Builders of press cells for sheet-metal shops and foundries need a six-axis industrial robot arm with a gripper for flat steel sheet. It takes a sheet from the stack, follows it through the bend and sets it down, work that now takes two people. The cell builder bolts the arm to the floor, connects his own control cabinet and sells the cell as one machine. He may later fit a heavier tool, so the arm must carry more than a sheet.

The arm works two shifts a day in dust and spray and is hosed down. Cables must not hang along it, apart from short loops at the tool. Each axis must be free to move by hand when the drives are off, and the three main axes need mechanical end stops.

We make 400 a year. Like others in this trade, we have machining, sheet-metal, welding, moulding and painting shops, and suppliers of castings, forgings, extrusions, gears, rubber, electronics and catalogue drives.

| Item | Target or limit |
|---|---|
| Reach, turning axis to wrist centre | 3.0 m |
| Load, tool included | 100 kg, centred 300 mm ahead of the tool face |
| Speed, three main axes | at least 80°/s |
| Speed, three wrist axes | at least 130°/s |
| Turn about the column | 180° either way |
| Sheet held, flat or upright | 20 kg, twofold safety |
| Mass with gripper | at most 2,500 kg |
| Protection of the arm | IP67 |
| Tool face | ISO 9409-1-125-6-M10 |
| Floor anchors | M24 |
| Supply | 400 V three-phase, 24 V, air at 5 bar |
| Cabinet's leads | 32-pole heavy-duty plug, 12-pole M23 plug, 6 mm air tube |
| Making cost | at most €40,000 |

# The design

**What 100 kg costs at three metres**

The load sets the arm. My gripper puts the sheet 334 mm ahead of the tool face, and the face lies 200 mm from the wrist centre. I therefore size for 100 kg at 534 mm, beyond the 300 mm asked: 981 N × 0.534 m = 524 Nm on the bending wrist axis. About the elbow, with a forearm of 1,727 mm, the load alone makes 981 × 2.261 = 2.2 kNm.

I set the shoulder 240 mm ahead of the column and 800 mm up, with a lower arm of 1,050 mm and the forearm 225 mm above the elbow. A motor at the elbow would be simplest. Motor and reducer weigh 87 kg, though, and would add 87 × 9.81 × 1.05 = 0.9 kNm to the shoulder. I put the elbow's drive in the shoulder instead, where it turns a 400 mm crank, and a parallel rod carries the motion up. The linkage must not fold flat, so axes 2 and 3 stay within 65° of each other. The longest reach then comes with the lower arm 79° forward and the forearm 14° down: 240 + 1,050 sin 79° + 1,727 cos 14° + 225 sin 14° = 3,001 mm. A forearm of 1,720 mm would fall 6 mm short.

At that fold the rod's lever is only 400 × sin 25° = 169 mm, and the drive's peak of 9.8 kNm, with the counterweight's 2, puts 11.8 / 0.169 = 70 kN into it. The eyes have 11 mm of iron each side of the bearing over a width of 50 mm, which gives about 64 MPa in plain tension. The stress peaks at bore and circlip groove, and fatigue there, have yet to be worked out.

**Holding the arm up**

Upper arm and load, gripper included, hang some 515 kg on the elbow: 515 × 9.81 × 1.05 = 5.3 kNm. With the lower arm and rod, I estimate 7 kNm at axis 2. A 6 kW motor of 19 Nm through 192.75:1 gives 3.0 kNm after losses, and even its reducer is rated at only 4.9. A dead weight 0.7 m behind the shoulder would need almost 600 kg for the other 4 kNm and break the mass limit. Two spring balancers do it for little money. They pull from 300 mm above the shoulder to the elbow axis, each with three nested springs giving about 2.6 to 8.3 kN. With the arm 85° forward they return 2 × 8.2 kN × 0.294 m = 4.8 kNm. The worst remainder, at a middle angle, is an estimated 2.7 kNm.

Axis 3 gets a cast-iron counterweight on the crank, worth about 2 kNm. On the elbow's tail the same 278 kg would load axis 2 with another 2.9 kNm. The drive is left an estimated 2.9 kNm.

**Turning, with the cables in the middle**

Axis 1 has a hollow reducer, with its motor beside it driving through 22 and 110 teeth, 178:1 in all. A motor on the centre line would block the cables. A crossed roller bearing of 474 × 614 mm carries the frame. For an overturning moment of some 15 kNm its load is about 2 × 15 / 0.544 = 55 kN, plus some 20 kN of weight, against 680 kN static. The reducer has bearings of its own, which would fight this one, so a thin steel membrane ties its output to the base, stiff in torsion only.

A fixed stop would cost part of the half turn. A lug on the frame therefore pushes a dog that slides 60 mm either way, which puts the stop at 182°. An overrun at full speed carries an estimated 5.7 kJ. Behind each pad a mild-steel sleeve folds up by 62 mm at about 90 kN and is then renewed. Polyurethane buffers end axes 2, 3 and 5, and a loose ring between pegs lets axis 4 turn 304.5° either way.

**A light forearm and a narrow wrist**

The rear of the forearm turns in two taper roller bearings, so it is a steel tube, 200 mm outside and 110 inside, turned between chuck and centre. Carrying that section on to the wrist would add weight where it hurts most. The front 0.83 m is a ductile-iron casting with walls of about 12 mm: 50 kg per metre against 172, so about 100 kg less. It also has room for the motor of axis 5, and a hatch over the wrist's plugs.

Axis 4 has a 2.5 kW motor of 8 Nm and two spur pairs, 79.6:1, for 590 Nm. With the wrist bent square it needs the same 524 Nm plus the hand's own weight. Axis 5 uses the same motor through a 20:1 bevel gearbox and a train of 18, 35 and 85 teeth, for 620 Nm. Without the idler the gearbox would sit 129 mm from the wrist axis. Its head, of 55 mm radius, would reach to 74 mm, where the back of the tilting housing sweeps about 105. The idler moves it out to 186 mm. The idler's pin is eccentric by 0.6 mm, to set both meshes. Axis 6 has a 1 kW motor and an 81:1 reducer, 205 Nm, which at rest holds 100 kg lying 0.2 m off centre: 981 × 0.2 = 196 Nm.

**Making 400 a year**

Base, frame, arms, housings and wrist are sand-cast in ductile iron. Their hollow, branching shapes would take long welding and straightening, and 400 a year pays for patterns. They get 1.5° of draft, 3 mm of stock on milled faces, and bearing seats bored in line. Wrist covers, gear cover and cable hood are cast aluminium. The counterweight has 13 cored slots, because our foundry pours no wall over 60 mm. Tray and membrane are spun, plates and brackets laser-cut, and gaskets cut from sheet on dies.

Gears are 16MnCr5, hobbed and case-hardened, with ground seats. Grinding the flanks would cut backlash, but the cost aim decides against it. It also decides for one motor type on the three main axes and one on axes 4 and 5. Motors, reducers, bearings and seals are bought.

The gripper is a welded aluminium frame of 40 mm box tube, which is also the vacuum duct. Its six 80 mm cups hold 170 N each. They are ribbed for oily sheet, which plain ones would drop when it hangs upright: at a usual friction of 0.1 they hold 102 N of its 196. Clamps would need both faces of the sheet, and the stack hides one of them.

**Cables, assembly and service**

The cable trunk lies coiled in the base, so that axis 1 bends it rather than twists it. It rises through the column, runs inside the lower arm and turns under a hood into the forearm. The leads of motor 6 loop round a hollow trunnion. Only the gripper's hose and cable cross axis 5 outside.

The frame goes onto the base first, and the trunk down through it. Then come lower arm and crank together, the reducers from both sides, the bench-built upper arm, rod, weight and balancers, the finished wrist, and last the covers and gripper. Gauge-pin holes and marks set the zeros. To renew the trunk, the column's cap is drawn up with the crank raised. Six buttons at the base each free one brake on 24 V, while an enabling button is held. With axis 2 freed, the fully loaded arm pulls with up to 2.7 / 1.05 = 2.6 kN at the cups, more than anyone can hold; without the load, some 1.6 kN remain. A warning plate, screwed on above the buttons, therefore demands that a hoist carries arm and load before any of axes 2 to 6 is freed.

**Check**

- Reach: met, 3,001 mm against 3,000.
- Load: to be tested. At 334 mm axis 4 keeps only 590 − 524 = 66 Nm for the hand's own weight, and axes 2 and 3 are left an estimated 2.7 and 2.9 of their 3.0 kNm. The hand's moment, and the drives' torque over a working cycle, must be calculated first.
- Speed: met; the slowest main axis makes 90°/s of the 80 asked and the slowest wrist axis 150°/s of 130.
- Turn: met, 180° with the stop at 182°.
- Sheet: met at a friction of 0.5: 1,020 N × 0.5 / 196 N = 2.6 upright, and 1,020 / 196 = 5.2 flat. Oily sheet is to be tested: the ribbed cups must be proved to grip it at 2 × 196 / 1,020 = 0.38 or more.
- Mass: met, 2,260 of 2,500 kg, which leaves 240 for the cable covers and conduit.
- IP67, hosing down and two-shift life: to be tested, with water jets too, which IP67 does not cover. The life of gears, bearings and springs needs a sum first.
- Tool face, anchors, supply and cabinet leads: met, with six M10 on 125 mm, eight 26 mm holes for M24, 400 V motors, 24 V brakes, an ejector for 5 bar, and inlets for the 32-pole plug, the 12-pole M23 and the 6 mm tube.
- Cables: missed. Besides the loops at the tool, short lengths show on the frame, at the shoulder motors and at the elbow, and about 0.7 m of cable runs along the far side of the elbow housing to the motor of axis 4. Screwed-on covers must enclose them, except where they bend through the shoulder and elbow: a fixed cover would block the swing there, so they need a flexible conduit. The clearance of both from the moving links, and the conduit's bending, have to be worked out.
- Hand release and main-axis stops: provided, but axes 2 to 6, loaded or empty, may be freed, and the arm rises, only on a hoist, and the buyer has yet to say whether that will do; the effort of moving each axis by hand, the buffers and the crush sleeves are to be tested.
- Volume: the processes suit 400 a year.
- Cost: not costed, so the €40,000 is not shown; suppliers' prices and shop hours have to be added up. Shared motors, springs and unground gears serve it.

I accept some weak spots. The final mesh of axis 4 may have 0.16 mm of play, which is 0.16 × 534 / 115 = 0.7 mm at the cups with the wrist square, and no second encoder sees it. Axis 6 has no mechanical stop. Heavy places in the lower arm, wrist fork and elbow housing may shrink despite chills, so the first castings get an X-ray.

The model that follows does not have the cable covers and the conduit yet. I release it only once both are in, the cups are proved on oily sheet, and the other open points above are settled, cost included.

design.py (build123d, millimetres) builds the pieces and their assembly, and ends with product, the parts list, where each made piece names the folder of its shop programs. Part 1 of 5:

FILE: design.py
"""Six-axis foundry robot with parallel rod, counterweight and spring balancers: 3.0 m, 100 kg, with a suction gripper for sheet metal."""
import math
from functools import cache, partial

from build123d import *
from build123d.topology import SkipClean


# ---------------------------------------------------------------- axes and pose
OFFSET, SHOULDER_HEIGHT, LOWER_ARM, CRANK, RISE, FOREARM, FLANGE = 240, 800, 1050, 400, 225, 1727, 200
LEAN, DIP, ROLL, TILT, SPIN = 7, 20, 10, 59, -20
SHOULDER, ELBOW, ROD_PIN, TUBE = (-OFFSET, SHOULDER_HEIGHT), (0, LOWER_ARM), (CRANK, 0), (0, RISE)

# ---------------------------------------------------------------- shop sizes and standards
DRAFT, STOCK, CLEAR, LEAD, EDGE, BACKLASH, SLIP, TIGHT = 1.5, 3, 8, 1, 0.6, 0.12, 0.06, 0.02
EASY, BUSH_PRESS, TUBE_PRESS = 0.25, 0.09, 0.06  # play of a milled spigot; interference of a bronze bush, and of the forearm's bearings
PIN_PLAY, PIN_SLOT = 0.2, 3  # the dowel of an arm reducer only clocks its link, and has this play in it; of two dowels, one lies in a slot so much longer
SHRINK = 0.04  # interference of the counter wheel: it holds 440 N m, three times its peak torque
FINE_BACKLASH = {1.25: 0.06, 2: 0.08, 2.5: 0.08}  # by module: each wrist gear is hobbed so much thin, and grows by half of it in the quench; the flanks are not ground
SHIM, GASKET, SQUEEZED = 0.5, 2, 1.6  # shims are picked to set each pair of taper bearings; gaskets of 50 Shore A, free and fitted
COARSE = {3: 0.5, 4: 0.7, 5: 0.8, 6: 1, 8: 1.25, 10: 1.5, 12: 1.75, 16: 2, 20: 2.5, 24: 3}
G18, G14, GLAND = 9.73, 13.16, 20.4  # ISO 228 G1/8 and G1/4, DIN 40430 Pg 13.5
PITCH = {**COARSE, 36: 2, G18: 0.907, G14: 1.337, GLAND: 1.411}
PASS = {3: 3.4, 4: 4.5, 5: 5.5, 6: 6.6, 8: 9, 10: 11, 12: 13.5, 16: 17.5, 20: 22, 24: 26}  # ISO 273 medium
HEADS = {3: (5.5, 2.5), 4: (7, 3), 5: (8.5, 4), 6: (10, 5), 8: (13, 6), 10: (16, 8), 12: (18, 10), 16: (24, 14), 20: (30, 17)}  # ISO 4762: head, key
KEYS = {22: (6, 3.5, 2.8), 32: (10, 5, 3.3)}  # DIN 6885: width, depth in the shaft, depth in the hub

# ---------------------------------------------------------------- gears (module, teeth, shift), bearings and seals (bore, outside, width)
PINION_1, CENTRE_GEAR = (2.5, 22, 0), (2.5, 110, 0)
PINION_4, COUNTER_WHEEL, COUNTER_PINION, TUBE_WHEEL = (1.25, 15, 0.3), (1.25, 135, -0.3), (2, 13, 0.4), (2, 115, -0.4)
PINION_5, IDLER, TILT_WHEEL, TILT_PRESSURE = (2.5, 18, 0.4), (2.5, 35, -0.4), (2.5, 85, 0.4), 25  # at this pressure angle their flanks bear 1170 MPa at the rated torque
SLEW_RATIO, ARM_RATIO, BEVEL_RATIO, FLANGE_RATIO = 35.6, 192.75, 20, 81
MAIN_BEARING, HUB_BEARING, EYE_BEARING, SWIVEL_BEARING, ELBOW_BEARING = (474, 614, 56), (200, 250, 24), (50, 90, 28), (20, 47, 20.6), (70, 125, 26.25)
NOSE_BEARING, TAIL_BEARING, COUNTER_BEARING = (160, 220, 38), (150, 210, 38), (17, 40, 13.25)
TILT_BEARING, PINION_BEARING, IDLER_BEARING = (100, 140, 25), (25, 52, 15), (30, 45, 22)
# Taper roller bearings: widths of the inner and outer ring, their corner radii, roller, count, raceway angle, roller lean, apex, from there to the roller.
TAPERS = {COUNTER_BEARING: (12, 11, 1, 1, 5.4, 14, 13.134, 11.054, -66.056, 74.325), ELBOW_BEARING: (24, 21, 2, 1.5, 12.9, 20, 15.996, 14.144, -179.922, 199.5),
          TILT_BEARING: (25, 20, 1.5, 1.5, 9.4, 30, 12.4, 11.5, -281.5, 300), TAIL_BEARING: (38, 30, 2.5, 2, 14, 32, 12.3, 11.4, -426.5, 454), NOSE_BEARING: (38, 30, 2.5, 2, 14, 34, 13, 12.1, -423, 451)}
SLEW_SEAL, ELBOW_SEAL, NOSE_SEAL, TAIL_SEAL, TILT_SEAL = (100, 120, 8), (100, 125, 10), (190, 220, 15), (80, 100, 10), (100, 120, 8)
YOKE_SEAL, PINION_SEAL, ROD_SEALS, WIPER = (70, 85, 8), (25, 40, 7), {"-Y": (60, 90, 7), "+Y": (60, 80, 7)}, (65, 75, 7)

# ---------------------------------------------------------------- base and axis 1, heights over the floor
FEET, FOOT_HOLES, SOLE, BASE_PARTING, FOOT_TOP = (760, 620), 70, 18, 34, 50
BASE_D, BASE_ROOM, BASE_TOP, BASE_SEAT, BASE_CEILING, FLOOR_SEAT = 690, 652, 214, 202, 171, 15
TUNNEL_END, TUNNEL_HALF, TUNNEL_TOP, PANEL_Z, PANEL_SIZE = 520, 150, 184, 100, (290, 184)
FLOOR_CIRCLE, TRAY_CIRCLE, OUTER_CIRCLE, INNER_CIRCLE, SLEW_CASE_CIRCLE, SLEW_OUTPUT_CIRCLE, SLEW_HUB_CIRCLE = 676, 660, 590, 498, 416, 240, 134
PLATE, SHEET, TRAY_SHEET, FLOOR_PLATE = 4, 3, 2, 6
TRAY_D, TRAY_HOLE, TRAY_DEPTH = 1240, 630, 110
TRAY_DRAIN, DRAIN_CIRCLE, MEMBRANE_SHEET = 20, 1040, 4.5
FRAME_SEAT = BASE_SEAT + PLATE + MAIN_BEARING[2]
SLEW_OUTPUT, SLEW_FLANGE, SLEW_INPUT, DECK = 250, 325, 410, 470
SLEW_FLANGE_D, SLEW_PILOT, SLEW_HOLLOW, REDUCER_FLANGE = 440, 390, 110, 30
MOTOR_1_ANGLE = -71
BOX, BOX_SIZE, BOX_TOP = (58, 171), (170, 160), 530  # recess of the measurement board
BRACKET_SEAT, BRACKET_FOOT, LEDGE = 512, (-135, 0), 614
CHEEK_WINDOW, SLING_HOLES, SUMP = (-OFFSET, 545), [(-160, 430), (100, 490)], (54, 328)  # the M20 holes take the lifting brackets
TUBE_CAP_D, TUBE_CAP_SUNK, TUBE_CAP_HIGH, TUBE_CAP_CIRCLE, TRUNK_GROMMET, TRUNK_DOWN = 146, 8, 10, 134, 46, (17, 0)

# ---------------------------------------------------------------- end stops and zero marks
BUFFER, ROD_BUFFER, TILT_BUFFER = (63, 50, 12, 24), (50, 45, 10, 16), (30, 11, 8, 10)  # across, high, stud, its length
BUFFERS = [(-432, y) for y in (-130, -43, 43, 130)]  # on the ledge: the legs of the lower arm land on the outer two, the crank's noses on the inner
HEEL_SEAT, HEEL_BUFFERS, HEEL_STOP, NOSE_STOP = -312, [(-137, 609), (137, 609)], -71, 111  # the last two: axes 2 and 3 where heel and nose land
PEDESTAL, PEDESTAL_TOP, TILT_BUFFER_AT, TILT_BUFFER_SEAT = (106, 0), 508, (-117, 0), 82
STOP_R, STOP_BLOCK, STOP_BOLTS, STOP_LUG = 348, (76, 540, 46), (38, 496), (366, 28)  # the lug on the frame: reach, half width
DOG_FOOT, DOG_HORN, DOG_PLAY, DOG_TRAVEL, DOG_PAD = (42, 80, 36), (30, 40, 70), 0.4, 60, (40, 12)
# The pad bears the drive's whole torque. In an overrun at full speed and reach (5.7 kJ) the sleeve behind it folds up by 62 at about 90 kN, and is then renewed.
CRUSH_D, CRUSH_BORE, CRUSH_LENGTH, CRUSH_COLLAR, CRUSH_HEAD, CRUSH_LOCK = 31, 25, 114, (6, 14), 8, (6, 16)
ROLL_RING, ROLL_FINGER, ROLL_RECESS = (168, 184, 6), (118, 32), 3  # ring: hub, outside, thickness; its finger: reach, degrees
ROLL_DRIVER, ROLL_PEGS, PEG = 99, (116, 17), 12  # radius of the wheel's peg; radius and angle of the housing's two
# With an axis at zero, a gauge pin passes through a reamed hole in each of its links.
GAUGE, GAUGE_1, GAUGE_ARM = 10, (332, 0), (5, 215)

# ---------------------------------------------------------------- shoulder, distances from the arm's middle plane
CHEEK_IN, CHEEK, CHEEK_R, RECESS_D, RECESS, MOTOR_SEAT = 265, 305, 232, 400, 285, 325
OUTPUT_FACE, BARREL_END, CASE_SEAT, CARRIER_END = 165, 173, 225, 292
CASE_BORE, CASE_PILOT, CASE_CIRCLE, OUTPUT_D, OUTPUT_PILOT, OUTPUT_CIRCLE, COVER_CIRCLE = 326, 284, 304, 240, 110, 160, 368
LEG_IN, LEG, HUB_SHOULDER, CRANK_SEAT = 117, 158, 126, 85
LUG_IN, LUG, ROD_EYE = 33, 65, 25
LUG_PLAY, PIN_SHOULDER, HUB_FLOAT, NOSES = 1, 56, 1.5, (28, 56)
BACK_SEAT, BACK_BUFFER = 64, (0, 700)  # the rod lands on this buffer when the linkage folds either way
WEIGHT_SEAT, WEIGHT_FLANGE, WEIGHT_BOLTS = 525, 32, (190, 64, (0, -12))
WEIGHT_EYES, WEIGHT_EYE_SEAT = [(720, -102), (720, 102)], 54  # lifting threads
ARM_ROWS = [(60, -135, 62, 155, 20), (250, -160, 62, 155, 30), (450, -162, 62, 150, 50), (650, -148, 60, 138, 55), (850, -122, 60, 125, 45), (1040, -76, 60, 119, 20)]
ARM_ROOM = [(240, -140, 43, 100, 25), (420, -143, 44, 128, 34), (600, -133, 43, 123, 38), (780, -113, 42, 100, 32), (930, -86, 42, 48, 20)]
WEIGHT_ROWS = {0: [(535, 42), (535, -70), (700, -102), (880, -70), (918, 116)], 150: [(537, 2), (538, -76), (693, -108), (871, -70), (908, 112)],
               310: [(537, -54), (543, -98), (667, -140), (845, -70), (876, 101)], 470: [(531, -74), (541, -108), (633, -186), (805, -69), (822, 84)]}
WEIGHT_SLOTS, WEIGHT_SLOT, WEIGHT_PITCH, WEIGHT_WALL = 13, 12, 68, 27  # cored from below, as the foundry pours no wall over 60

# ---------------------------------------------------------------- balancers
BALANCER_Y, BALANCER_PIVOT, EAR_IN, EAR_WEB, EAR = 378, 300, 222, 238, 275
SHELL_D, SHELL_WALL, SHELL_FOOT, SHELL_TOP = 190, 5, 89, 632
EYE_R, EYE_FOOT, EYE_THICK = 56, 75, 45
GUIDE_D, GUIDE_TOP, PISTON_ROD_D, PISTON_ROD_BORE, PISTON, PISTON_TOP, CAP_SEAT, ROD_END, SWIVEL_SEAT = 45, 604, 65, 54, 103, 115, 630, 664, 654  # fully drawn in, the piston's bush stays 3 over the guide tube's weld
OUTER_SPRING, INNER_SPRING, CORE_SPRING = (13, 176, 9, 665), (11, 144, 11.25, 670), (9.5, 117, 13.5, 630)  # wire, outside, active coils, free length: together 2.6 to 8.3 kN
BREATHER = (58, 0)
STUD, STUD_PILOT, STUD_CONE, STUD_SUNK = 36, 54, 8, 14  # thread and conical seat of the elbow shafts and balancer pins

# ---------------------------------------------------------------- elbow housing and forearm, x from the elbow toward the rear
HEAD_IN, HEAD, YOKE_IN, YOKE_GAP, YOKE_SHOULDER, YOKE, ELBOW_THREAD = 72, 125, 131, 146, 150, 204, 65
NOSE, NOSE_SHOULDER, TAIL_SHOULDER, GEAR_WALL, GEAR_FLOOR, GEAR_FACE, GEAR_BACK = -190, -132, 160, 180, 200, 272, 300
TUBE_D, TUBE_BORE, TUBE_END, TUBE_PILOT, TUBE_CIRCLE, WHEEL_CIRCLE, WHEEL_BORE = 200, 110, -650, 170, 144, 130, 64
WHEEL_PILOT, WHEEL_PIN = 112, 8  # ground with the tube's bearing seats, and on the wheel true to its teeth
BEADS, BEAD, WRIST_FACE, WRIST_FLANGE_D, WRIST_PILOT, WRIST_CIRCLE, FLANGE_THICK = (-970, -1341), 3, 250, 242, 180, 224, 20
ZERO_PLATE, ZERO_PLATE_AT, ZERO_SEAT, SIDE_PAD = (24, 46), (-174, RISE), 124, (-80, -38, 262, 298)
SIDE_RIB = (SIDE_PAD[1] - 10, GEAR_WALL + 10, 280, 292)
COUNTER_FOOT, CONE_RECESS, CONE_LIFT, CONE_ASIDE = 182, (48, 3), 9.5, 6.3  # the countershaft's front cone passes beside the tube wheel, and slides over its cup in a recess (across, off centre)
YOKE_FACE, NIPPLE_SEAT, NIPPLES, WHEEL_END = 191, -80, [(-175, 0), (175, 0)], 289
HAND_HOLE, HAND_HOLE_Z, HAND_HOLE_SEAT, HATCH = (230, 70), -937, 105, (262, 102)  # on the far side of the extender
BARREL_ROWS = [(-193, 104, 346, 121, 112), (-120, 98, 351, 126, 100), (-20, 98, 351, 127, 75), (90, 98, 350, 127, 62), (195, 98, 349, 127, 70)]
YOKE_ROWS = [(-88, -30, 30, 188, 14), (-62, -68, 68, 196, 18), (-5, -92, 96, 200, 22), (60, -110, 126, 193, 28), (125, -132, 158, 165, 36), (195, -146, 172, 141, 45), (285, -136, 166, 104, 50)]
HOOD_ROWS = [(300, 20, 338, 66, 30), (350, 22, 321, 64, 30), (400, 24, 285, 61, 30), (450, 30, 233, 56, 30), (486, 40, 186, 50, 28)]

# ---------------------------------------------------------------- wrist, from its centre, and gripper, from the flange
WRIST_R, PRONG_BOSS, PRONG_IN, TILT_SHOULDER, POCKET_FLOOR, PRONG, WRIST_COVER, WRIST_RIM = 126, 77, 83, 87, 112, 142, 10, 14
TILT_BOSS, TILT_SEAT, TILT_NOSE, TILT_BACK, TRUNNION_CIRCLE, TRUNNION_BORE, TILT_CAP_CIRCLE = 75, 71, -140, 73, 74, 46, 120
TILT_CAP_D, TILT_ROOM = 136, 104
HAND_PILOT, HAND_CIRCLE, HAND_FLANGE, HAND_OUTPUT, HAND_OUTPUT_CIRCLE, HAND_MOTOR = 118, 144, 24, -176, 56, -100
TOOL_D, TOOL_CIRCLE, TOOL_PILOT, TOOL_PIN = 160, 125, 80, 10  # ISO 9409-1-125-6-M10
NECK_D, ADAPTER, ADAPTER_FLANGE, UNION_D, UNION_FOOT, UNION_TOP, STAY_SEAT, DUCT = 90, 180, 14, 114, 40, 110, 83, 14
UNION_BUSH, CUP_VALVE = (95, 15, 103, 2), 18  # bush: outside, length, flange, its thickness
HUB_PLATE, BEAM, BAR, PROFILE, PROFILE_WALL, BAR_PITCH, CUP_PITCH, STEM = (110, 10), 640, 360, 40, 5, 280, 280, 18

# ---------------------------------------------------------------- servo motors: flange, its thickness, body, length, pilot, bolt circle, screw, shaft, its length
MAIN_MOTOR = (190, 20, 164, 320, 180, 215, 12, 32, 58)
WRIST_MOTOR = (116, 12, 110, 235, 95, 130, 8, 24, 40)
HAND_MOTOR_SIZE, HAND_MOTOR_PILOT, SHAFT_WAY = (80, 168), 50, 66

# ---------------------------------------------------------------- features
# A machined feature lies on a face that looks along "way", at "level" on that axis; a spot gives its two other coordinates in x, y, z order.
# Each is noted in FEATURES, from which the piece's programs are worked out.
FEATURES = []
WAYS = {"+X": Vector(1, 0, 0), "-X": Vector(-1, 0, 0), "+Y": Vector(0, 1, 0), "-Y": Vector(0, -1, 0), "+Z": Vector(0, 0, 1), "-Z": Vector(0, 0, -1)}
SIDES, OPPOSITE = {"-Y": -1, "+Y": 1}, {"-Y": "+Y", "+Y": "-Y"}
UP, DOWN = (Align.CENTER, Align.CENTER, Align.MIN), (Align.CENTER, Align.CENTER, Align.MAX)
MIDDLE = (0, 0)


def point(way, level, spot=MIDDLE):
    xyz = list(spot)
    xyz.insert("XYZ".index(way[1]), level)
    return Vector(*xyz)


def on(way, level, spot=MIDDLE):
    """The place on a face, with its z pointing out of it."""
    return Plane(point(way, level, spot), x_dir=(0, 1, 0) if way[1] == "X" else (1, 0, 0), z_dir=WAYS[way]).location


def polar(radius, angle, centre=MIDDLE):
    return centre[0] + radius * math.cos(math.radians(angle)), centre[1] + radius * math.sin(math.radians(angle))


def circle(d, count, first=0, centre=MIDDLE):
    return [polar(d / 2, first + 360 * k / count, centre) for k in range(count)]


def grid(w, h, centre=MIDDLE):
    return [(centre[0] + a * w / 2, centre[1] + b * h / 2) for a, b in ((-1, -1), (1, -1), (1, 1), (-1, 1))]


def border(w, h, along, up):
    """Evenly spaced spots round a rectangle, with so many gaps along it and up it."""
    return [(round(w * (i / along - 0.5), 1), round(h * (k / up - 0.5), 1)) for k in range(up + 1) for i in range(along + 1) if i in (0, along) or k in (0, up)]


def face(way, level, d, spot=MIDDLE, spigot=0, hole=0, high=CLEAR):
    """Faces a round seat down to level; a spigot of that diameter is left standing, and hole is an opening that needs no cut."""
    FEATURES.append(dict(locals(), kind="face"))
    with BuildSketch(on(way, level, spot)) as seat:
        Circle(d / 2)
        if spigot:
            Circle(spigot / 2, mode=Mode.SUBTRACT)
    extrude(seat.sketch, high, dir=WAYS[way], mode=Mode.SUBTRACT)


def back_face(way, level, d, through, spot=MIDDLE, high=CLEAR):
    """Faces the far side of a wall with a disc cutter: through a bore of that diameter, or past a flange of that diameter down to a neck of d."""
    FEATURES.append(dict(locals(), kind="back_face"))
    with BuildSketch(on(way, level, spot)) as seat:
        Circle(max(d, through + 2 * CLEAR * (through > d)) / 2)
        if through > d:
            Circle(d / 2, mode=Mode.SUBTRACT)
    extrude(seat.sketch, high, dir=-WAYS[way], mode=Mode.SUBTRACT)


def flat(way, level, w, h, spot=MIDDLE, r=0, high=CLEAR):
    """Mills a rectangle down to level: open all round, or a pocket with corners of radius r."""
    FEATURES.append(dict(locals(), kind="flat"))
    with BuildSketch(on(way, level, spot)) as floor:
        RectangleRounded(w, h, r) if r else Rectangle(w, h)
    extrude(floor.sketch, high, dir=WAYS[way], mode=Mode.SUBTRACT)


def sink(way, level, spots, corners):
    """Sinks a round form of (diameter, depth) corners, from its floor upward, into a face."""
    form = Solid.revolve(outline([(0, -corners[0][1]), *[(d / 2, -depth) for d, depth in corners], (0, 0)], Plane.XZ), 360, Axis.Z)
    with SkipClean(), Locations(*[on(way, level, spot) for spot in spots]):
        add(form, mode=Mode.SUBTRACT)


def bore(way, level, d, depth, spot=MIDDLE, cored=0, lead=LEAD, fit=True):
    """A milled or bored seat with its lead-in; cored is the opening that is there before."""
    FEATURES.append(dict(locals(), kind="bore"))
    sink(way, level, [spot], [(d, depth), (d, lead), *[(d + 2 * lead, 0)] * bool(lead)])


def drilled(way, level, d, depth, spots, ream=False, square=False):
    """Drilled holes; reamed to H7, or with a square floor (counterbores, spot faces)."""
    FEATURES.append(dict(locals(), kind="drilled"))
    sink(way, level, spots, [(d, depth), (d, 0)])


def tapped(way, level, d, depth, spots, hole=0):
    """Tapped holes; the core hole goes three pitches deeper, or to the depth hole."""
    pitch = PITCH[d]
    core, hole = round(d - pitch, 1), hole or depth + 3 * pitch
    FEATURES.append(dict(locals(), kind="tapped"))
    sink(way, level, spots, [(core, hole), (core, depth), (d, depth), (d, 0)])


def dowel_slot(way, level, d, depth, spot):
    """The slot of a second dowel; it points along the face's first coordinate, toward the round hole."""
    flat(way, level - depth * sum(WAYS[way]), d + PIN_SLOT, d + SLIP / 2, spot, d / 2 - 0.1, depth)


def steps(z, *stages):
    """A stepped outline as (diameter, z) corners, from z upward through stages of (diameter, z at its end)."""
    corners = []
    for d, end in stages:
        corners += [(d, z), (d, end)]
        z = end
    return corners


def broken(corners, edge, sharp):
    """A closed outline that runs anticlockwise, with a chamfer on each square outside corner but those at the radii in sharp."""
    out = []
    for k, corner in enumerate(corners):
        here = Vector(*corner)
        before, after = here - Vector(*corners[k - 1]), Vector(*corners[(k + 1) % len(corners)]) - here
        size = min(edge, 0.4 * before.length, 0.4 * after.length)
        if size and corner[0] not in sharp and before.normalized().cross(after.normalized()).Z > 0.99:
            out += [tuple(here - before.normalized() * size)[:2], tuple(here + after.normalized() * size)[:2]]
        else:
            out.append(corner)
    return out


def spun(corners, place=Location(), mode=Mode.ADD):
    """Revolves (radius, z) or (radius, z, fillet) corners about the z of place."""
    return revolve(outline(corners, Plane(place * Plane.XZ.location)), Axis.Z.located(place), mode=mode)


def turned(outside, inside=(), edge=EDGE, gear=None):
    """A lathe piece about z, from its outer and inner (diameter, z) corners, both with z rising."""
    inside = inside or [(0, outside[0][1]), (0, outside[-1][1])]
    profile = broken([(d / 2, z) for d, z in (*outside, *inside[::-1])], edge, (0, gear and tip(gear) / 2))
    FEATURES.append(dict(kind="turned", profile=profile))
    spun(profile)


def groove(root, d, z0, z1):
    """A turned groove from the diameter d to its root."""
    FEATURES.append(dict(locals(), kind="groove"))
    lip = d / 2 + math.copysign(0.05, d - root)
    spun([(root / 2, z0), (lip, z0), (lip, z1), (root / 2, z1)], mode=Mode.SUBTRACT)


def threaded(d, pitch, start, end):
    """An outside thread from its free end to its relief; it stays plain."""
    FEATURES.append(dict(locals(), kind="threaded"))


def keyway(d, z0, z1):
    """DIN 6885 keyway through a bore, toward +x."""
    width, to = KEYS[d][0], d / 2 + KEYS[d][2]
    FEATURES.append(dict(locals(), kind="keyway"))
    with Locations((to / 2, 0, z0)):
        Box(to, width, z1 - z0, align=UP, mode=Mode.SUBTRACT)


def tip(gear):
    module, count, shift = gear
    return module * (count + 2 + 2 * shift)


def teeth(gear, z0, z1, play=0, angle=20):
    """Cuts the gaps of an involute spur gear of that pressure angle; a tooth stands on +x."""
    play = play or FINE_BACKLASH[gear[0]]
    FEATURES.append(dict(locals(), kind="teeth"))
    module, count, shift = gear
    pressure = math.radians(angle)
    base, root, top = module * count / 2 * math.cos(pressure), module * (count / 2 - 1.25 + shift), tip(gear) / 2 + 0.1
    involute = lambda a: math.tan(a) - a
    half_gap = lambda r: math.degrees((math.pi / 2 - 2 * shift * math.tan(pressure) + play / module) / count - involute(pressure) + involute(math.acos(min(base / r, 1))))
    radii = [max(root, base) + (top - max(root, base)) * k / 2 for k in range(3)]
    with BuildSketch(Plane.XY.offset(z0)) as gap:
        with BuildLine():
            for side in (1, -1):
                ThreePointArc(*[polar(r, side * half_gap(r)) for r in radii])
                if root < base:
                    Line(polar(root, side * half_gap(base)), polar(base, side * half_gap(base)))
            Line(polar(root, half_gap(root)), polar(root, -half_gap(root)))
            Polyline(polar(top, half_gap(top)), (top + module, 0), polar(top, -half_gap(top)))
        make_face()
    cutter = extrude(gap.sketch, z1 - z0, dir=(0, 0, 1), mode=Mode.PRIVATE)
    with SkipClean(), PolarLocations(0, count, 180 / count):
        add(cutter, mode=Mode.SUBTRACT)


# ---------------------------------------------------------------- cast forms
def rim(corners, inset=0):
    """A closed wire through (u, v) or (u, v, radius) corners, moved inward by inset."""
    turn = math.copysign(1, sum(a[0] * b[1] - b[0] * a[1] for a, b in zip(corners, [*corners[1:], corners[0]])))
    bends = []
    for k, (u, v, *radius) in enumerate(corners):
        here = Vector(u, v)
        before, after = (here - Vector(*corners[k - 1][:2])).normalized(), (Vector(*corners[(k + 1) % len(corners)][:2]) - here).normalized()
        angle = math.atan2(before.cross(after).Z, before.dot(after))
        here += Vector(0, 0, turn).cross(before + after).normalized() * (inset / math.cos(angle / 2))
        r = max(radius[0] - math.copysign(1, angle * turn) * inset, 1) if radius and radius[0] else 0
        run = r * abs(math.tan(angle / 2))
        bends.append([here - before * run, here + (after - before).normalized() * (r / math.cos(angle / 2) - r), here + after * run] if r else [here])
    edges = []
    for bend, following in zip(bends, [*bends[1:], bends[0]]):
        if len(bend) > 1:
            edges.append(Edge.make_three_point_arc(*bend))
        if (following[0] - bend[-1]).length > 1e-5:
            edges.append(Edge.make_line(bend[-1], following[0]))
    return Wire(edges)


def outline(corners, plane=Plane.XY, inset=0):
    return plane * Face(rim(corners, inset))


def belt(*circles):
    """Corners of the outline that a belt takes round (u, v, radius) circles, listed anticlockwise."""
    normals = [math.atan2(b[1] - a[1], b[0] - a[0]) - math.acos((a[2] - b[2]) / math.dist(a[:2], b[:2])) for a, b in zip(circles, [*circles[1:], circles[0]])]
    corners = []
    for k, (u, v, r) in enumerate(circles):
        wrap = (normals[k] - normals[k - 1]) % math.tau
        parts = math.ceil(wrap / 2.4)
        corners += [(*polar(r / math.cos(wrap / parts / 2), math.degrees(normals[k - 1] + wrap * (i + 0.5) / parts), (u, v)), r) for i in range(parts)]
    return corners


def oblong(u0, u1, v0, v1, r):
    return [(u0, v0, r), (u1, v0, r), (u1, v1, r), (u0, v1, r)]


def swung(corners, angle):
    """Corners turned anticlockwise about the origin."""
    return [(*polar(math.hypot(u, v), math.degrees(math.atan2(v, u)) + angle), *r) for u, v, *r in corners]


def across(axis, level):
    """The sketch plane square to an axis, with the other two coordinates in x, y, z order."""
    return {"X": Plane.YZ.offset(level), "Y": Plane.XZ.offset(-level), "Z": Plane.XY.offset(level)}[axis]


def pad(axis, start, end, corners, edge=0, inset=0, draft=DRAFT, mode=Mode.ADD):
    """An outline drawn along an axis from start to end, with draft and a rounded far edge."""
    way = WAYS[("+" if end > start else "-") + axis]
    with BuildPart(mode=Mode.PRIVATE) as block:
        extrude(outline(corners, across(axis, start), inset), abs(end - start), dir=way)
        if draft:
            walls = block.faces().filter_by(lambda f: abs(f.normal_at().dot(way)) < 0.1)
            add(block.part.solid().draft(walls, Plane(point("+" + axis, start), z_dir=way), draft), mode=Mode.REPLACE)
        if edge:
            fillet(block.faces().sort_by(Axis((0, 0, 0), way))[-1].edges(), edge)
    return block.part if mode == Mode.PRIVATE else add(block.part, mode=mode)


def slab(half, corners, edge=0, inset=0, mode=Mode.ADD):
    """An outline drawn to both sides of the parting y = 0."""
    near, far = (pad("Y", 0, side * half, corners, edge, inset, mode=Mode.PRIVATE) for side in (-1, 1))
    return near + far if mode == Mode.PRIVATE else add(near + far, mode=mode)


def lofted(axis, rows, wall=0, mode=Mode.ADD):
    """A smooth body along x or z through rows of (level, from, to, half width in y, corner radius), drafted from y = 0; with wall, the room inside it."""
    sections = []
    for level, low, high, half, r in rows:
        lean = half * math.tan(math.radians(2 * DRAFT))
        corners = [(low, 0), (low + lean, -half, r), (high - lean, -half, r), (high, 0), (high - lean, half, r), (low + lean, half, r)]
        if axis == "X":
            corners = [(c[1], c[0], *c[2:]) for c in corners]
        sections.append(across(axis, level) * rim(corners, wall))
    body = Solid.make_loft(sections)
    return body if mode == Mode.PRIVATE else add(body, mode=mode)


def boss(way, start, end, d, spot=MIDDLE, draft=2 * DRAFT, mode=Mode.ADD):
    """A round boss that narrows to d at its end."""
    with Locations(on(way, end, spot)):
        Cone(d / 2 + abs(end - start) * math.tan(math.radians(draft)), d / 2, abs(end - start), align=DOWN, mode=mode)


def rod(way, start, end, d, spots=(MIDDLE,), mode=Mode.ADD):
    """Plain cylinders from start to end."""
    with Locations(*[on("+" + way[1], min(start, end), spot) for spot in spots]):
        Cylinder(d / 2, abs(end - start), align=UP, mode=mode)


# ---------------------------------------------------------------- places that follow from the sizes
def centres(a, b):
    return a[0] * (a[1] + b[1]) / 2


def meshing(gear, turn, toward, mate):
    """The angle at which mate meshes with a gear that is turned by turn; toward is the direction from the gear to it."""
    return toward + 180 + 180 / mate[1] - (turn - toward) * gear[1] / mate[1]


def along_rim(corners, inset, count):
    """Evenly spaced spots on an outline, symmetric about its long axis."""
    wire = rim(corners, inset)
    box = wire.bounding_box()
    first = wire.param_at_point((box.min.X, box.center().Y, 0))
    return [tuple(round(v, 1) for v in tuple(wire @ ((first + (k + 0.5) / count) % 1))[:2]) for k in range(count)]


MOTOR_1 = polar(centres(PINION_1, CENTRE_GEAR), MOTOR_1_ANGLE)
COUNTER = (centres(TUBE_WHEEL, COUNTER_PINION), RISE)
MOTOR_4 = (COUNTER[0] + centres(COUNTER_WHEEL, PINION_4), RISE)
PINION_5_AT, IDLER_REACH, ECCENTRIC = (186, 0), centres(TILT_WHEEL, IDLER), 0.6
IDLER_ANGLE = math.degrees(math.acos((IDLER_REACH ** 2 + PINION_5_AT[0] ** 2 - centres(IDLER, PINION_5) ** 2) / (2 * IDLER_REACH * PINION_5_AT[0])))
IDLER_AT = polar(IDLER_REACH, IDLER_ANGLE)
PINION_ANGLE = math.degrees(math.atan2(-IDLER_AT[1], PINION_5_AT[0] - IDLER_AT[0]))  # seen from the idler
ECCENTRIC_ANGLE = (IDLER_ANGLE + PINION_ANGLE) / 2  # turned from here, the pin closes both meshes alike
IDLER_BOLT = polar(ECCENTRIC, ECCENTRIC_ANGLE, IDLER_AT)
ANCHOR = (-OFFSET, SHOULDER_HEIGHT + BALANCER_PIVOT)
ELBOW_AT = polar(LOWER_ARM, 90 + LEAN, SHOULDER)
SHORTEST = LOWER_ARM - BALANCER_PIVOT
DRAWN_OUT = math.dist(ANCHOR, ELBOW_AT) - SHORTEST
SPRING_FITTED = CAP_SEAT - PISTON_TOP - DRAWN_OUT
WHEEL_SEAT = TAIL_SHOULDER + TAIL_BEARING[2]
GEAR_CASE = belt((*TUBE, 140), (*COUNTER, 109), (*MOTOR_4, 76), (*COUNTER, 109))
GEAR_JOINT = (446, 286, (79, RISE))  # the milled joint of case and cover
FORK_ROUNDS = [(0, 0, WRIST_R), (190, -68, 38), (190, 68, 38)]
FORK_JOINT = (362, 260, (51, 0))  # the milled joint of fork and cover
FORK_SIDE = belt(*FORK_ROUNDS)
OUTER_HOLES, INNER_HOLES, SLEW_CASE_HOLES, SLEW_OUTPUT_HOLES = circle(OUTER_CIRCLE, 16), circle(INNER_CIRCLE, 16), circle(SLEW_CASE_CIRCLE, 16, 11.25), circle(SLEW_OUTPUT_CIRCLE, 12)
FLOOR_HOLES, TRAY_HOLES, SLEW_HUB_HOLES = circle(FLOOR_CIRCLE, 12, 15), circle(TRAY_CIRCLE, 6, 30), circle(SLEW_HUB_CIRCLE, 6)
CASE_HOLES, OUTPUT_HOLES, COVER_HOLES = circle(CASE_CIRCLE, 16), circle(OUTPUT_CIRCLE, 12), circle(COVER_CIRCLE, 12, 15)
TUBE_HOLES, WHEEL_HOLES, WRIST_HOLES, TRUNNION_HOLES = circle(TUBE_CIRCLE, 8, 22.5), circle(WHEEL_CIRCLE, 8), circle(WRIST_CIRCLE, 12, 15), circle(TRUNNION_CIRCLE, 8, 22.5)
HAND_HOLES, HAND_OUTPUT_HOLES, TOOL_HOLES, TOOL_DOWEL = circle(HAND_CIRCLE, 16, 11.25), circle(HAND_OUTPUT_CIRCLE, 6), circle(TOOL_CIRCLE, 6, 30), (TOOL_CIRCLE / 2, 0)
GEAR_COVER_HOLES, WRIST_COVER_HOLES, TILT_CAP_HOLES = along_rim(GEAR_CASE, 9, 10), along_rim(FORK_SIDE, WRIST_RIM / 2, 8), circle(TILT_CAP_CIRCLE, 8, 22.5)
PANEL_HOLES, BOX_HOLES, HOOD_HOLES, HUB_PLATE_HOLES = border(PANEL_SIZE[0] - 22, PANEL_SIZE[1] - 19, 5, 3), border(BOX_SIZE[0] - 18, BOX_SIZE[1] - 18, 3, 3), grid(164, 120, TUBE), grid(55, 55)
POWER_INLET, SIGNAL_INLET, AIR_INLET, EARTH, BUTTON_BOARD = (-55, -25), (35, -25), (85, -25), (-102, 32), (0, 32)  # on the connector plate
INLET_GRID, INLET_WINDOW = (103, 32), (82, 35)  # heavy-duty housing, size 16 B
INLET_HOLES, BUTTONS = grid(*INLET_GRID, POWER_INLET), [(20 * k - 60, 0) for k in range(7)]  # the first button enables the other six
GUARD, GUARD_HOLES, EARTH_LUG, EARTH_LUG_AT = (164, 24, 10), [(-76, 0), (76, 0)], 450, (-104, 130)
WARNING_PLATE, WARNING_HOLES = oblong(-100, 100, 51, 73, 3), [(-92, 62), (92, 62)]  # on the connector plate, above the button guard
BRAKE_BOARD, MEASURING_BOARD, LAMINATE, SPACER = (180, 40), (130, 116), 1.6, 6
BRAKE_BOARD_HOLES, MEASURING_BOARD_HOLES = [*grid(170, 30), *grid(60, 30)], [*grid(120, 106), (-10, -53), (-10, 53)]
SOCKETS = {"J1": (-24, 38), **{f"J{2 + k}": (-48 + 24 * (k // 3), 14 - 24 * (k % 3)) for k in range(6)}}  # M12 sockets of the measurement board: controller, axes 1 to 6
OIL_1, WRIST_PORTS = (-62, 84), [(-84, -6), (-54, 16)]
OIL_COVER, OIL_4 = [(0, 116), (58, -108)], [(178, RISE + 42), (108, RISE - 82)]  # filler and drain
GEAR_DOWELS = [(-131, RISE), (MOTOR_4[0] + 67, RISE)]
OUTPUT_DOWEL, TUBE_DOWEL, WRIST_DOWEL, TILT_DOWEL, HAND_DOWEL = polar(OUTPUT_CIRCLE / 2, 15), (0, TUBE_CIRCLE / 2), (0, WRIST_CIRCLE / 2), (0, 14), (0, HAND_OUTPUT_CIRCLE / 2)
WHEEL_DOWEL = polar(WHEEL_CIRCLE / 2, 22.5)
WEIGHT_DOWELS = [(side * WEIGHT_BOLTS[0] / 2, WEIGHT_BOLTS[2][1]) for side in (-1, 1)]
STOP_HOLES, TUBE_CAP_HOLES = grid(*STOP_BOLTS, (-STOP_R, 0)), circle(TUBE_CAP_CIRCLE, 4, 45)
PEG_HOLES = [polar(ROLL_PEGS[0], side * ROLL_PEGS[1], TUBE) for side in (-1, 1)]
ZERO_HOLES = [(2, -16), (2, 16)]
HATCH_HOLES = border(HATCH[0] - 16, HATCH[1] - 16, 5, 2)
BRACKET_HOLES, BRACKET_WALL = [(0, -42), (0, 56)], 118
SHOULDER_CLIP, LEG_CLIP, HEAD_CLIP, TAIL_CLIP, TAIL_WINDOW = (86, 625), (-45, 235), (-20, 925), (215, 46), (278, 40)  # bundle centres
BASE_CLIP = Pos(255, -125) * Rot(0, 0, 60)
TRUNK, BUNDLE, FORE_BUNDLE, LEADS = 32, 23, 19, 11


def clip_reach(d):
    """From a P-clip's bundle to its screw."""
    return d / 2 + 10


# ---------------------------------------------------------------- base
def both_ways(corners, low, high, edge):
    """An outline drawn up and down from the base's parting."""
    pad("Z", BASE_PARTING, high, corners, edge)
    pad("Z", BASE_PARTING, low, corners, min(edge, 3))


@cache
def base_body():
    x, y = FEET[0] / 2, FEET[1] / 2
    with BuildPart() as body:
        both_ways([(x + 90, y + 90, 70), (x - 110, y + 90, 60), (0, y + 45, 400), (110 - x, y + 90, 60), (-x - 90, y + 90, 70), (-x - 90, y - 100, 60), (-x + 10, 0, 200),
                   (-x - 90, 100 - y, 60), (-x - 90, -y - 90, 70), (110 - x, -y - 90, 60), (0, -y - 45, 400), (x - 110, -y - 90, 60), (x + 90, -y - 90, 70)], SOLE, FOOT_TOP, 8)
        both_ways(oblong(200, TUNNEL_END - 8, -TUNNEL_HALF, TUNNEL_HALF, 10), SOLE, TUNNEL_TOP, 5)
        both_ways(oblong(TUNNEL_END - 26, TUNNEL_END + STOCK + 3, -TUNNEL_HALF - 6, TUNNEL_HALF + 6, 10), PANEL_Z - PANEL_SIZE[1] / 2 - 2, PANEL_Z + PANEL_SIZE[1] / 2 + 4, 4)  # flange
        spun([(0, FLOOR_SEAT - STOCK), (BASE_D / 2 + 4, FLOOR_SEAT - STOCK), (BASE_D / 2 + 6, BASE_PARTING), (BASE_D / 2, BASE_TOP + STOCK), (0, BASE_TOP + STOCK)])
        for foot in grid(*FEET):
            boss("-Z", SOLE + 1, -STOCK, 130, foot)
            turn = Rot(0, 0, math.degrees(math.atan2(foot[1], foot[0])))
            loft([turn * outline(oblong(335, end, -half, half, 0), across("Z", z)) for z, end, half in ((FOOT_TOP - 5, 435, 12), (BASE_SEAT, 340, 8))], ruled=True)  # rib
        for y in (-STOP_BOLTS[1] / 2, STOP_BOLTS[1] / 2):
            pad("Z", FOOT_TOP - 10, BASE_TOP + STOCK, oblong(-STOP_R - 40, -305, y - 24, y + 24, 16))  # under the stop block
        pad("Z", FOOT_TOP - 10, BASE_TOP + STOCK, oblong(-STOP_R - 24, -STOP_R + 24, -STOP_BOLTS[1] / 2, STOP_BOLTS[1] / 2, 8))
    return body.part


@cache
def base_room():
    with BuildPart() as room:
        spun([(0, -40), (BASE_ROOM / 2 - 3, -40), (BASE_ROOM / 2, BASE_PARTING), (BASE_ROOM / 2 - 3, BASE_CEILING - 2, 10), (262, BASE_CEILING - 2), (262, BASE_SEAT + STOCK),
              (MAIN_BEARING[1] / 2 - STOCK, BASE_SEAT + STOCK), (MAIN_BEARING[1] / 2 - STOCK - 2, BASE_TOP + 45), (0, BASE_TOP + 45)])
        both_ways(oblong(250, TUNNEL_END + 70, 30 - TUNNEL_HALF, TUNNEL_HALF - 30, 16), BASE_PARTING - 5, TUNNEL_TOP - 20, 8)
        pad("X", EARTH_LUG - 26, EARTH_LUG + 1.5, oblong(-TUNNEL_HALF, EARTH_LUG_AT[0] + 10, EARTH_LUG_AT[1] - 12, EARTH_LUG_AT[1] + 12, 10), mode=Mode.SUBTRACT)
    return room.part


def make_base():
    bolts = [(x + k * FOOT_HOLES / 2, y + math.copysign(12, y)) for x, y in grid(*FEET) for k in (-1, 1)]
    with BuildPart() as base:
        add(base_body())
        add(base_room(), mode=Mode.SUBTRACT)
        face("-Z", FLOOR_SEAT, BASE_D + 14, hole=BASE_ROOM - 10)
        for foot in grid(*FEET):
            face("-Z", 0, 136, foot)
        drilled("-Z", 0, PASS[24], FOOT_TOP + 1, bolts)
        for sleeve in (bolts[0], bolts[5]):
            bore("-Z", 0, 36, 14, sleeve, PASS[24])
        drilled("-Z", BASE_CEILING - 4, 20, 4, OUTER_HOLES, square=True)
        tapped("-Z", FLOOR_SEAT, 8, 19, FLOOR_HOLES)
        face("+Z", BASE_TOP, BASE_D + 6, hole=MAIN_BEARING[1] - 12)
        bore("+Z", BASE_TOP, MAIN_BEARING[1] + SLIP, BASE_TOP - BASE_SEAT, cored=520)
        drilled("+Z", BASE_SEAT, PASS[12], BASE_SEAT - BASE_CEILING + 1, OUTER_HOLES)
        tapped("+Z", BASE_TOP, 8, 16, TRAY_HOLES)
        flat("+Z", BASE_TOP, 90, STOP_BOLTS[1] + 56, (-STOP_R, 0), 11)
        tapped("+Z", BASE_TOP, 16, 28, STOP_HOLES)
        drilled("+Z", BASE_TOP, GAUGE, 14, [GAUGE_1], ream=True)
        flat("+X", TUNNEL_END, 2 * TUNNEL_HALF + 16, PANEL_SIZE[1] + 12, (0, PANEL_Z))
        tapped("+X", TUNNEL_END, 6, 14, [(y, PANEL_Z + z) for y, z in PANEL_HOLES])
        drilled("+X", EARTH_LUG + STOCK, 16, STOCK, [EARTH_LUG_AT], square=True)
        tapped("+X", EARTH_LUG, 6, 13, [EARTH_LUG_AT])
    return base.part


def plate(corners, thickness, holes=(), windows=()):
    """A flat piece from z = 0, with (diameter, spots) holes and (width, height, spot) windows."""
    with BuildSketch() as blank:
        add(outline(corners)) if isinstance(corners, list) else Circle(corners / 2)
        for d, spots in holes:
            with Locations(*spots):
                Circle(d / 2, mode=Mode.SUBTRACT)
        for w, h, spot in windows:
            with Locations(spot):
                RectangleRounded(w, h, 2, mode=Mode.SUBTRACT)
    extrude(blank.sketch, thickness, dir=(0, 0, 1))


def centred(w, h, r):
    return oblong(-w / 2, w / 2, -h / 2, h / 2, r)


def make_floor_plate():
    with BuildPart() as cover:
        plate(BASE_D + 10, FLOOR_PLATE, [(PASS[8], FLOOR_HOLES)])
        tapped("+Z", FLOOR_PLATE, 6, FLOOR_PLATE + 2, [tuple((BASE_CLIP * Pos(0, clip_reach(TRUNK))).position)[:2]])
    return cover.part


def make_connector_plate():
    shifted = lambda spots: [(x + BUTTON_BOARD[0], y + BUTTON_BOARD[1]) for x, y in spots]
    with BuildPart() as panel:
        plate(centred(*PANEL_SIZE, 8), PLATE, [(PASS[6], PANEL_HOLES), (12, shifted(BUTTONS))], [(*INLET_WINDOW, POWER_INLET)])
        tapped("+Z", PLATE, 3, PLATE + 2, shifted(BRAKE_BOARD_HOLES))
        tapped("+Z", PLATE, 4, PLATE + 2, [*INLET_HOLES, *shifted(GUARD_HOLES), *WARNING_HOLES])
        tapped("+Z", PLATE, 6, PLATE + 2, [EARTH])
        tapped("+Z", PLATE, G14, PLATE + 3, [AIR_INLET])
        tapped("+Z", PLATE, GLAND, PLATE + 3, [SIGNAL_INLET])
    return panel.part


def make_button_guard():  # the brake buttons lie 5 under its face
    with BuildPart() as guard:
        plate(centred(*GUARD[:2], 6), GUARD[2])
        drilled("+Z", GUARD[2], 17, GUARD[2] + 6, BUTTONS)
        drilled("+Z", GUARD[2], PASS[4], GUARD[2] + 3, GUARD_HOLES)
    return guard.part


def make_warning_plate():  # engraved: "Hang arm and load on a hoist before you free any of axes 2 to 6"
    with BuildPart() as sign:
        plate(WARNING_PLATE, SHEET, [(PASS[4], WARNING_HOLES)])
    return sign.part


STOP_END = DOG_FOOT[1] / 2 + DOG_TRAVEL + DOG_PAD[1] + CRUSH_LENGTH
CRUSH_LOCKS = [(side * (STOP_END - sum(CRUSH_COLLAR) / 2), DOG_FOOT[0] / 2) for side in SIDES.values()]


def make_stop_block():  # the frame's lug pushes the dog along its tunnel, so that axis 1 stops just past a half turn either way
    (wide, long, high), tunnel, roof = STOP_BLOCK, DOG_FOOT[0] + DOG_PLAY, DOG_FOOT[2] + DOG_PLAY
    with BuildPart() as block:
        Box(wide, long, high, align=UP)
        flat("-Z", roof, tunnel, 2 * STOP_END, r=10.5, high=roof)
        for side in SIDES.values():
            flat("-Z", roof, tunnel, 18, (0, side * (STOP_END - 9)), 5.2, roof)  # seats of the sleeves
        flat("+Z", DOG_FOOT[2], DOG_HORN[0] + 1, 2 * STOP_END, r=8.2, high=high - DOG_FOOT[2])
        drilled("+Z", high, 26, 17, grid(*STOP_BOLTS), square=True)
        drilled("+Z", high - 17, PASS[16], high - 16.5, grid(*STOP_BOLTS))
        tapped("-X", -wide / 2, CRUSH_LOCK[0], 20, CRUSH_LOCKS)
    return block.part


def make_stop_dog():  # its foot runs under the roof of the block
    (wide, long, low), (thick, horn, high), cut = DOG_FOOT, DOG_HORN, 30
    with BuildPart() as dog:
        Box(wide, long, high, align=UP)
        for side in (-1, 1):
            flat("+Z", low, cut, long + cut, (side * (thick + cut) / 2, 0), 10.5, high - low)
            flat("+Z", STOP_BLOCK[2] - 2, wide + cut, cut, (0, side * (horn + cut) / 2), 10.5, high - STOP_BLOCK[2] + 2)
    return dog.part


def make_crush_sleeve():  # its collar and its head guide it in the dog's tunnel
    with BuildPart() as sleeve:
        turned(steps(0, (CRUSH_D, CRUSH_COLLAR[0]), (DOG_FOOT[0], CRUSH_LENGTH)))
        groove(CRUSH_D, DOG_FOOT[0], CRUSH_COLLAR[1], CRUSH_LENGTH - CRUSH_HEAD)
        drilled("-Z", 0, CRUSH_BORE, CRUSH_LENGTH - CRUSH_HEAD - 3, [MIDDLE])
    return sleeve.part


def spun_sheet(mandrel, thickness, hole):
    """A sheet that lies outside a mandrel of (radius, z, fillet) corners."""
    spots = [Vector(*corner[:2]) for corner in mandrel]
    normals = [(b - a).normalized().cross(Vector(0, 0, 1)) for a, b in zip(spots, spots[1:])]
    skin = []
    for corner, spot, before, after in zip(mandrel, spots, [normals[0], *normals], [*normals, normals[-1]]):
        moved = spot + (before + after) * (thickness / (1 + before.dot(after)))
        skin.append((moved.X, moved.Y, *[r + math.copysign(thickness, before.cross(after).Z) for r in corner[2:]]))
    spun([*skin, *mandrel[::-1]])
    rod("+Z", -thickness, 0, hole, mode=Mode.SUBTRACT)


TRAY_FORM = [(0, 0), (TRAY_D / 2 - 70, 0, 30), (TRAY_D / 2 - 32, TRAY_DEPTH, 14), (TRAY_D / 2, TRAY_DEPTH)]
BRIM_STOCK = (MEMBRANE_SHEET - PLATE) / 2  # the brim carries the main bearing, and is ground flat on both sides
MEMBRANE_DEPTH = SLEW_OUTPUT - MEMBRANE_SHEET - BASE_SEAT + BRIM_STOCK
BRIM_FACES = {"+Z": MEMBRANE_DEPTH - BRIM_STOCK, "-Z": MEMBRANE_DEPTH - BRIM_STOCK - PLATE}
BRIM = (240, MAIN_BEARING[1] / 2)
MEMBRANE_FORM = [(0, 0), (195, 0, 14), (215, MEMBRANE_DEPTH, 18), (MAIN_BEARING[1] / 2 - 0.5, MEMBRANE_DEPTH)]


def make_guard_tray():
    with BuildPart() as tray:
        spun_sheet(TRAY_FORM, TRAY_SHEET, TRAY_HOLE - 4)
        drilled("+Z", 0, PASS[8], TRAY_SHEET + 1, TRAY_HOLES)
        drilled("+Z", 0, PASS[16], TRAY_SHEET + 6, [*STOP_HOLES, GAUGE_1])
        drilled("+Z", 0, TRAY_DRAIN, TRAY_SHEET + 7, circle(DRAIN_CIRCLE, 6, 30))
        bore("+Z", 0, TRAY_HOLE, TRAY_SHEET + 0.5, cored=TRAY_HOLE - 4, lead=0, fit=False)
    return tray.part

def make_membrane():  # ties the reducer's output to the base, stiff in torsion only
    with BuildPart() as hat:
        spun_sheet(MEMBRANE_FORM, MEMBRANE_SHEET, SLEW_HOLLOW + 2)
        spun(oblong(0, BRIM[1], BRIM_FACES["+Z"], MEMBRANE_DEPTH + 1, 0), mode=Mode.SUBTRACT)
        spun(oblong(*BRIM, BRIM_FACES["-Z"] - 1, BRIM_FACES["-Z"], 0), mode=Mode.SUBTRACT)
        drilled("+Z", 0, PASS[16], PLATE + 6, SLEW_OUTPUT_HOLES)
        drilled("+Z", 0, PASS[8], PLATE + 4, SLEW_HUB_HOLES)
        drilled("+Z", MEMBRANE_DEPTH, PASS[12], PLATE + 5, OUTER_HOLES)
    return hat.part


def make_cable_tube():
    with BuildPart() as tube:
        top = DECK - TUBE_CAP_SUNK - 1.5 - SLEW_OUTPUT + MEMBRANE_SHEET
        turned(steps(-8, (152, 0), (SLEW_HOLLOW - SLIP, 20), (SLEW_SEAL[0], top)), steps(-8, (86, top)), 1.5)
        drilled("-Z", -8, PASS[8], 12, SLEW_HUB_HOLES)
    return tube.part


HANGER_AT = Plane((-4, 0, DECK - TUBE_CAP_SUNK), x_dir=(-1, 0, 0), z_dir=(0, 0, -1)).location


def make_tube_cap():  # turns with the frame, shuts the cable tube and carries the trunk's hanger; z is the height over the floor
    low, top = DECK - TUBE_CAP_SUNK, DECK + TUBE_CAP_HIGH
    with BuildPart() as cap:
        turned(steps(low, (SLEW_SEAL[1] - 0.2, DECK), (TUBE_CAP_D, top)))
        groove(SLEW_SEAL[1] - 4, SLEW_SEAL[1], DECK - 5.6, DECK - 2.4)
        bore("+Z", top, TRUNK_GROMMET, top - low + 0.5, TRUNK_DOWN, fit=False)
        flat("-Y", -SLEW_SEAL[1] / 2, 90, TUBE_CAP_HIGH + 2, (0, top - TUBE_CAP_HIGH / 2), high=14)  # clears motor 1
        drilled("+Z", top, PASS[5], TUBE_CAP_HIGH + 3, TUBE_CAP_HOLES)
        tapped("-Z", low, 6, 11, [tuple((HANGER_AT * Pos(*spot)).position)[:2] for spot in TRUNK_HANGER[4]])
    return cap.part


def make_centre_gear():
    with BuildPart() as gear:
        turned(steps(-4, (118 - SLIP, 0), (tip(CENTRE_GEAR), 28)), steps(-4, (SLEW_HOLLOW - 2, 16), (220, 28)), gear=CENTRE_GEAR)
        drilled("+Z", 16, PASS[8], 20, SLEW_HUB_HOLES)
        teeth(CENTRE_GEAR, 0, 28, BACKLASH)
    return gear.part


def make_slew_pinion():  # from the motor's flange
    with BuildPart() as pinion:
        turned(steps(6, (46, 28), (tip(PINION_1), 62)), steps(6, (MAIN_MOTOR[7] - 2 * TIGHT, 62)), gear=PINION_1)
        keyway(MAIN_MOTOR[7], 6, 62)
        teeth(PINION_1, 28, 62, BACKLASH)
    return pinion.part


# ---------------------------------------------------------------- turning frame
TURNTABLE = [(0, FRAME_SEAT - 11), (240, FRAME_SEAT - 11), (241, FRAME_SEAT - STOCK), (268, FRAME_SEAT - STOCK), (270, FRAME_SEAT + 4), (298, FRAME_SEAT + 6), (302, FRAME_SEAT + 10), (303, 280), (298, 287), (246, 315, 30)]
MOTOR_PAD = oblong(MOTOR_1[0] - 101, MOTOR_1[0] + 101, -CHEEK_IN - 15, MOTOR_1[1] + 101, 22)
BOX_PAD = [(x + BOX[0], y + BOX[1] + 19 * (y > 0), r) for x, y, r in centred(BOX_SIZE[0] + 12, BOX_SIZE[1] + 12, 18)]


@cache
def frame_body():
    with BuildPart() as body:
        spun([*TURNTABLE, (220, 424, 40), (180, DECK - 5, 30), (0, DECK - 4)])
        slab(CHEEK_IN + 5, [(-178, 312, 10), (-150, 335, 10), (-399, 572, 30), (-399, LEDGE + 9, 10), (-466, LEDGE + 9, 10), (-463, 590, 30)])  # front wall
        pad("Y", -BARREL_END + 5, BARREL_END - 5, oblong(-480, -390, LEDGE, LEDGE + 20, 0), draft=0, mode=Mode.SUBTRACT)  # the core forms the seats of the buffers
        for y, z in HEEL_BUFFERS:
            pad("Y", y - 32, y + 32, [(-420, 575), (HEEL_SEAT, 470), (HEEL_SEAT, z + 33, 3), (HEEL_SEAT - 36, z + 33, 10), (-420, LEDGE - 14)], draft=0)
        slab(STOP_LUG[1], [(232, FRAME_SEAT + 8), (310, FRAME_SEAT + 8), (316, FRAME_SEAT + 3), (STOP_LUG[0], FRAME_SEAT + 3, 4), (STOP_LUG[0], 296, 8), (222, 372)], 3)
        boss("+Z", DECK - 20, PEDESTAL_TOP + STOCK, ROD_BUFFER[0], PEDESTAL)
        for way, side in SIDES.items():
            pad("Y", side * CHEEK_IN, side * CHEEK, belt((-150, 345, 50), (138, 316, 24), (117, 505, 55), (*SHOULDER, CHEEK_R), (-387, 620, 85)), 10)
            pad("Y", side * EAR_WEB, side * (EAR - 3), belt((*ANCHOR, 52), (-424, 990, 45), (-415, 830, 50), (-215, 900, 110)), 8)
            boss(way, side * (EAR - 6), side * (EAR + STOCK), 80, ANCHOR)
            boss(OPPOSITE[way], side * (EAR_WEB + 2), side * EAR_IN, 76, ANCHOR)
            boss(OPPOSITE[way], side * (CHEEK_IN + 2), side * BARREL_END, 360, SHOULDER, DRAFT)
        pad("Z", 296, DECK + STOCK, MOTOR_PAD)
        pad("Z", 296, BOX_TOP + STOCK, BOX_PAD)
        pad("Z", BOX_TOP + 10, BOX_TOP - 50, [(x + BOX[0], y + BOX[1], r) for x, y, r in centred(*MEASURING_BOARD, 6)], 5, -4, mode=Mode.SUBTRACT)
        pad("Z", BOX_TOP - 20, BOX_TOP - 62, oblong(BOX[0] - 58, BOX[0] + 58, BOX[1] - 40, BOX[1] + 77, 10), 5, mode=Mode.SUBTRACT)  # undercut, below the gasket's land
        boss("+Z", DECK - 20, DECK + STOCK, TUBE_CAP_D - 2)
        boss("+Z", DECK - 20, DECK + STOCK, 30, OIL_1)
        pad("Z", DECK - 20, BRACKET_SEAT + STOCK, oblong(BRACKET_FOOT[0] - 16, BRACKET_FOOT[0] + 16, -58, 72, 12))
    return body.part
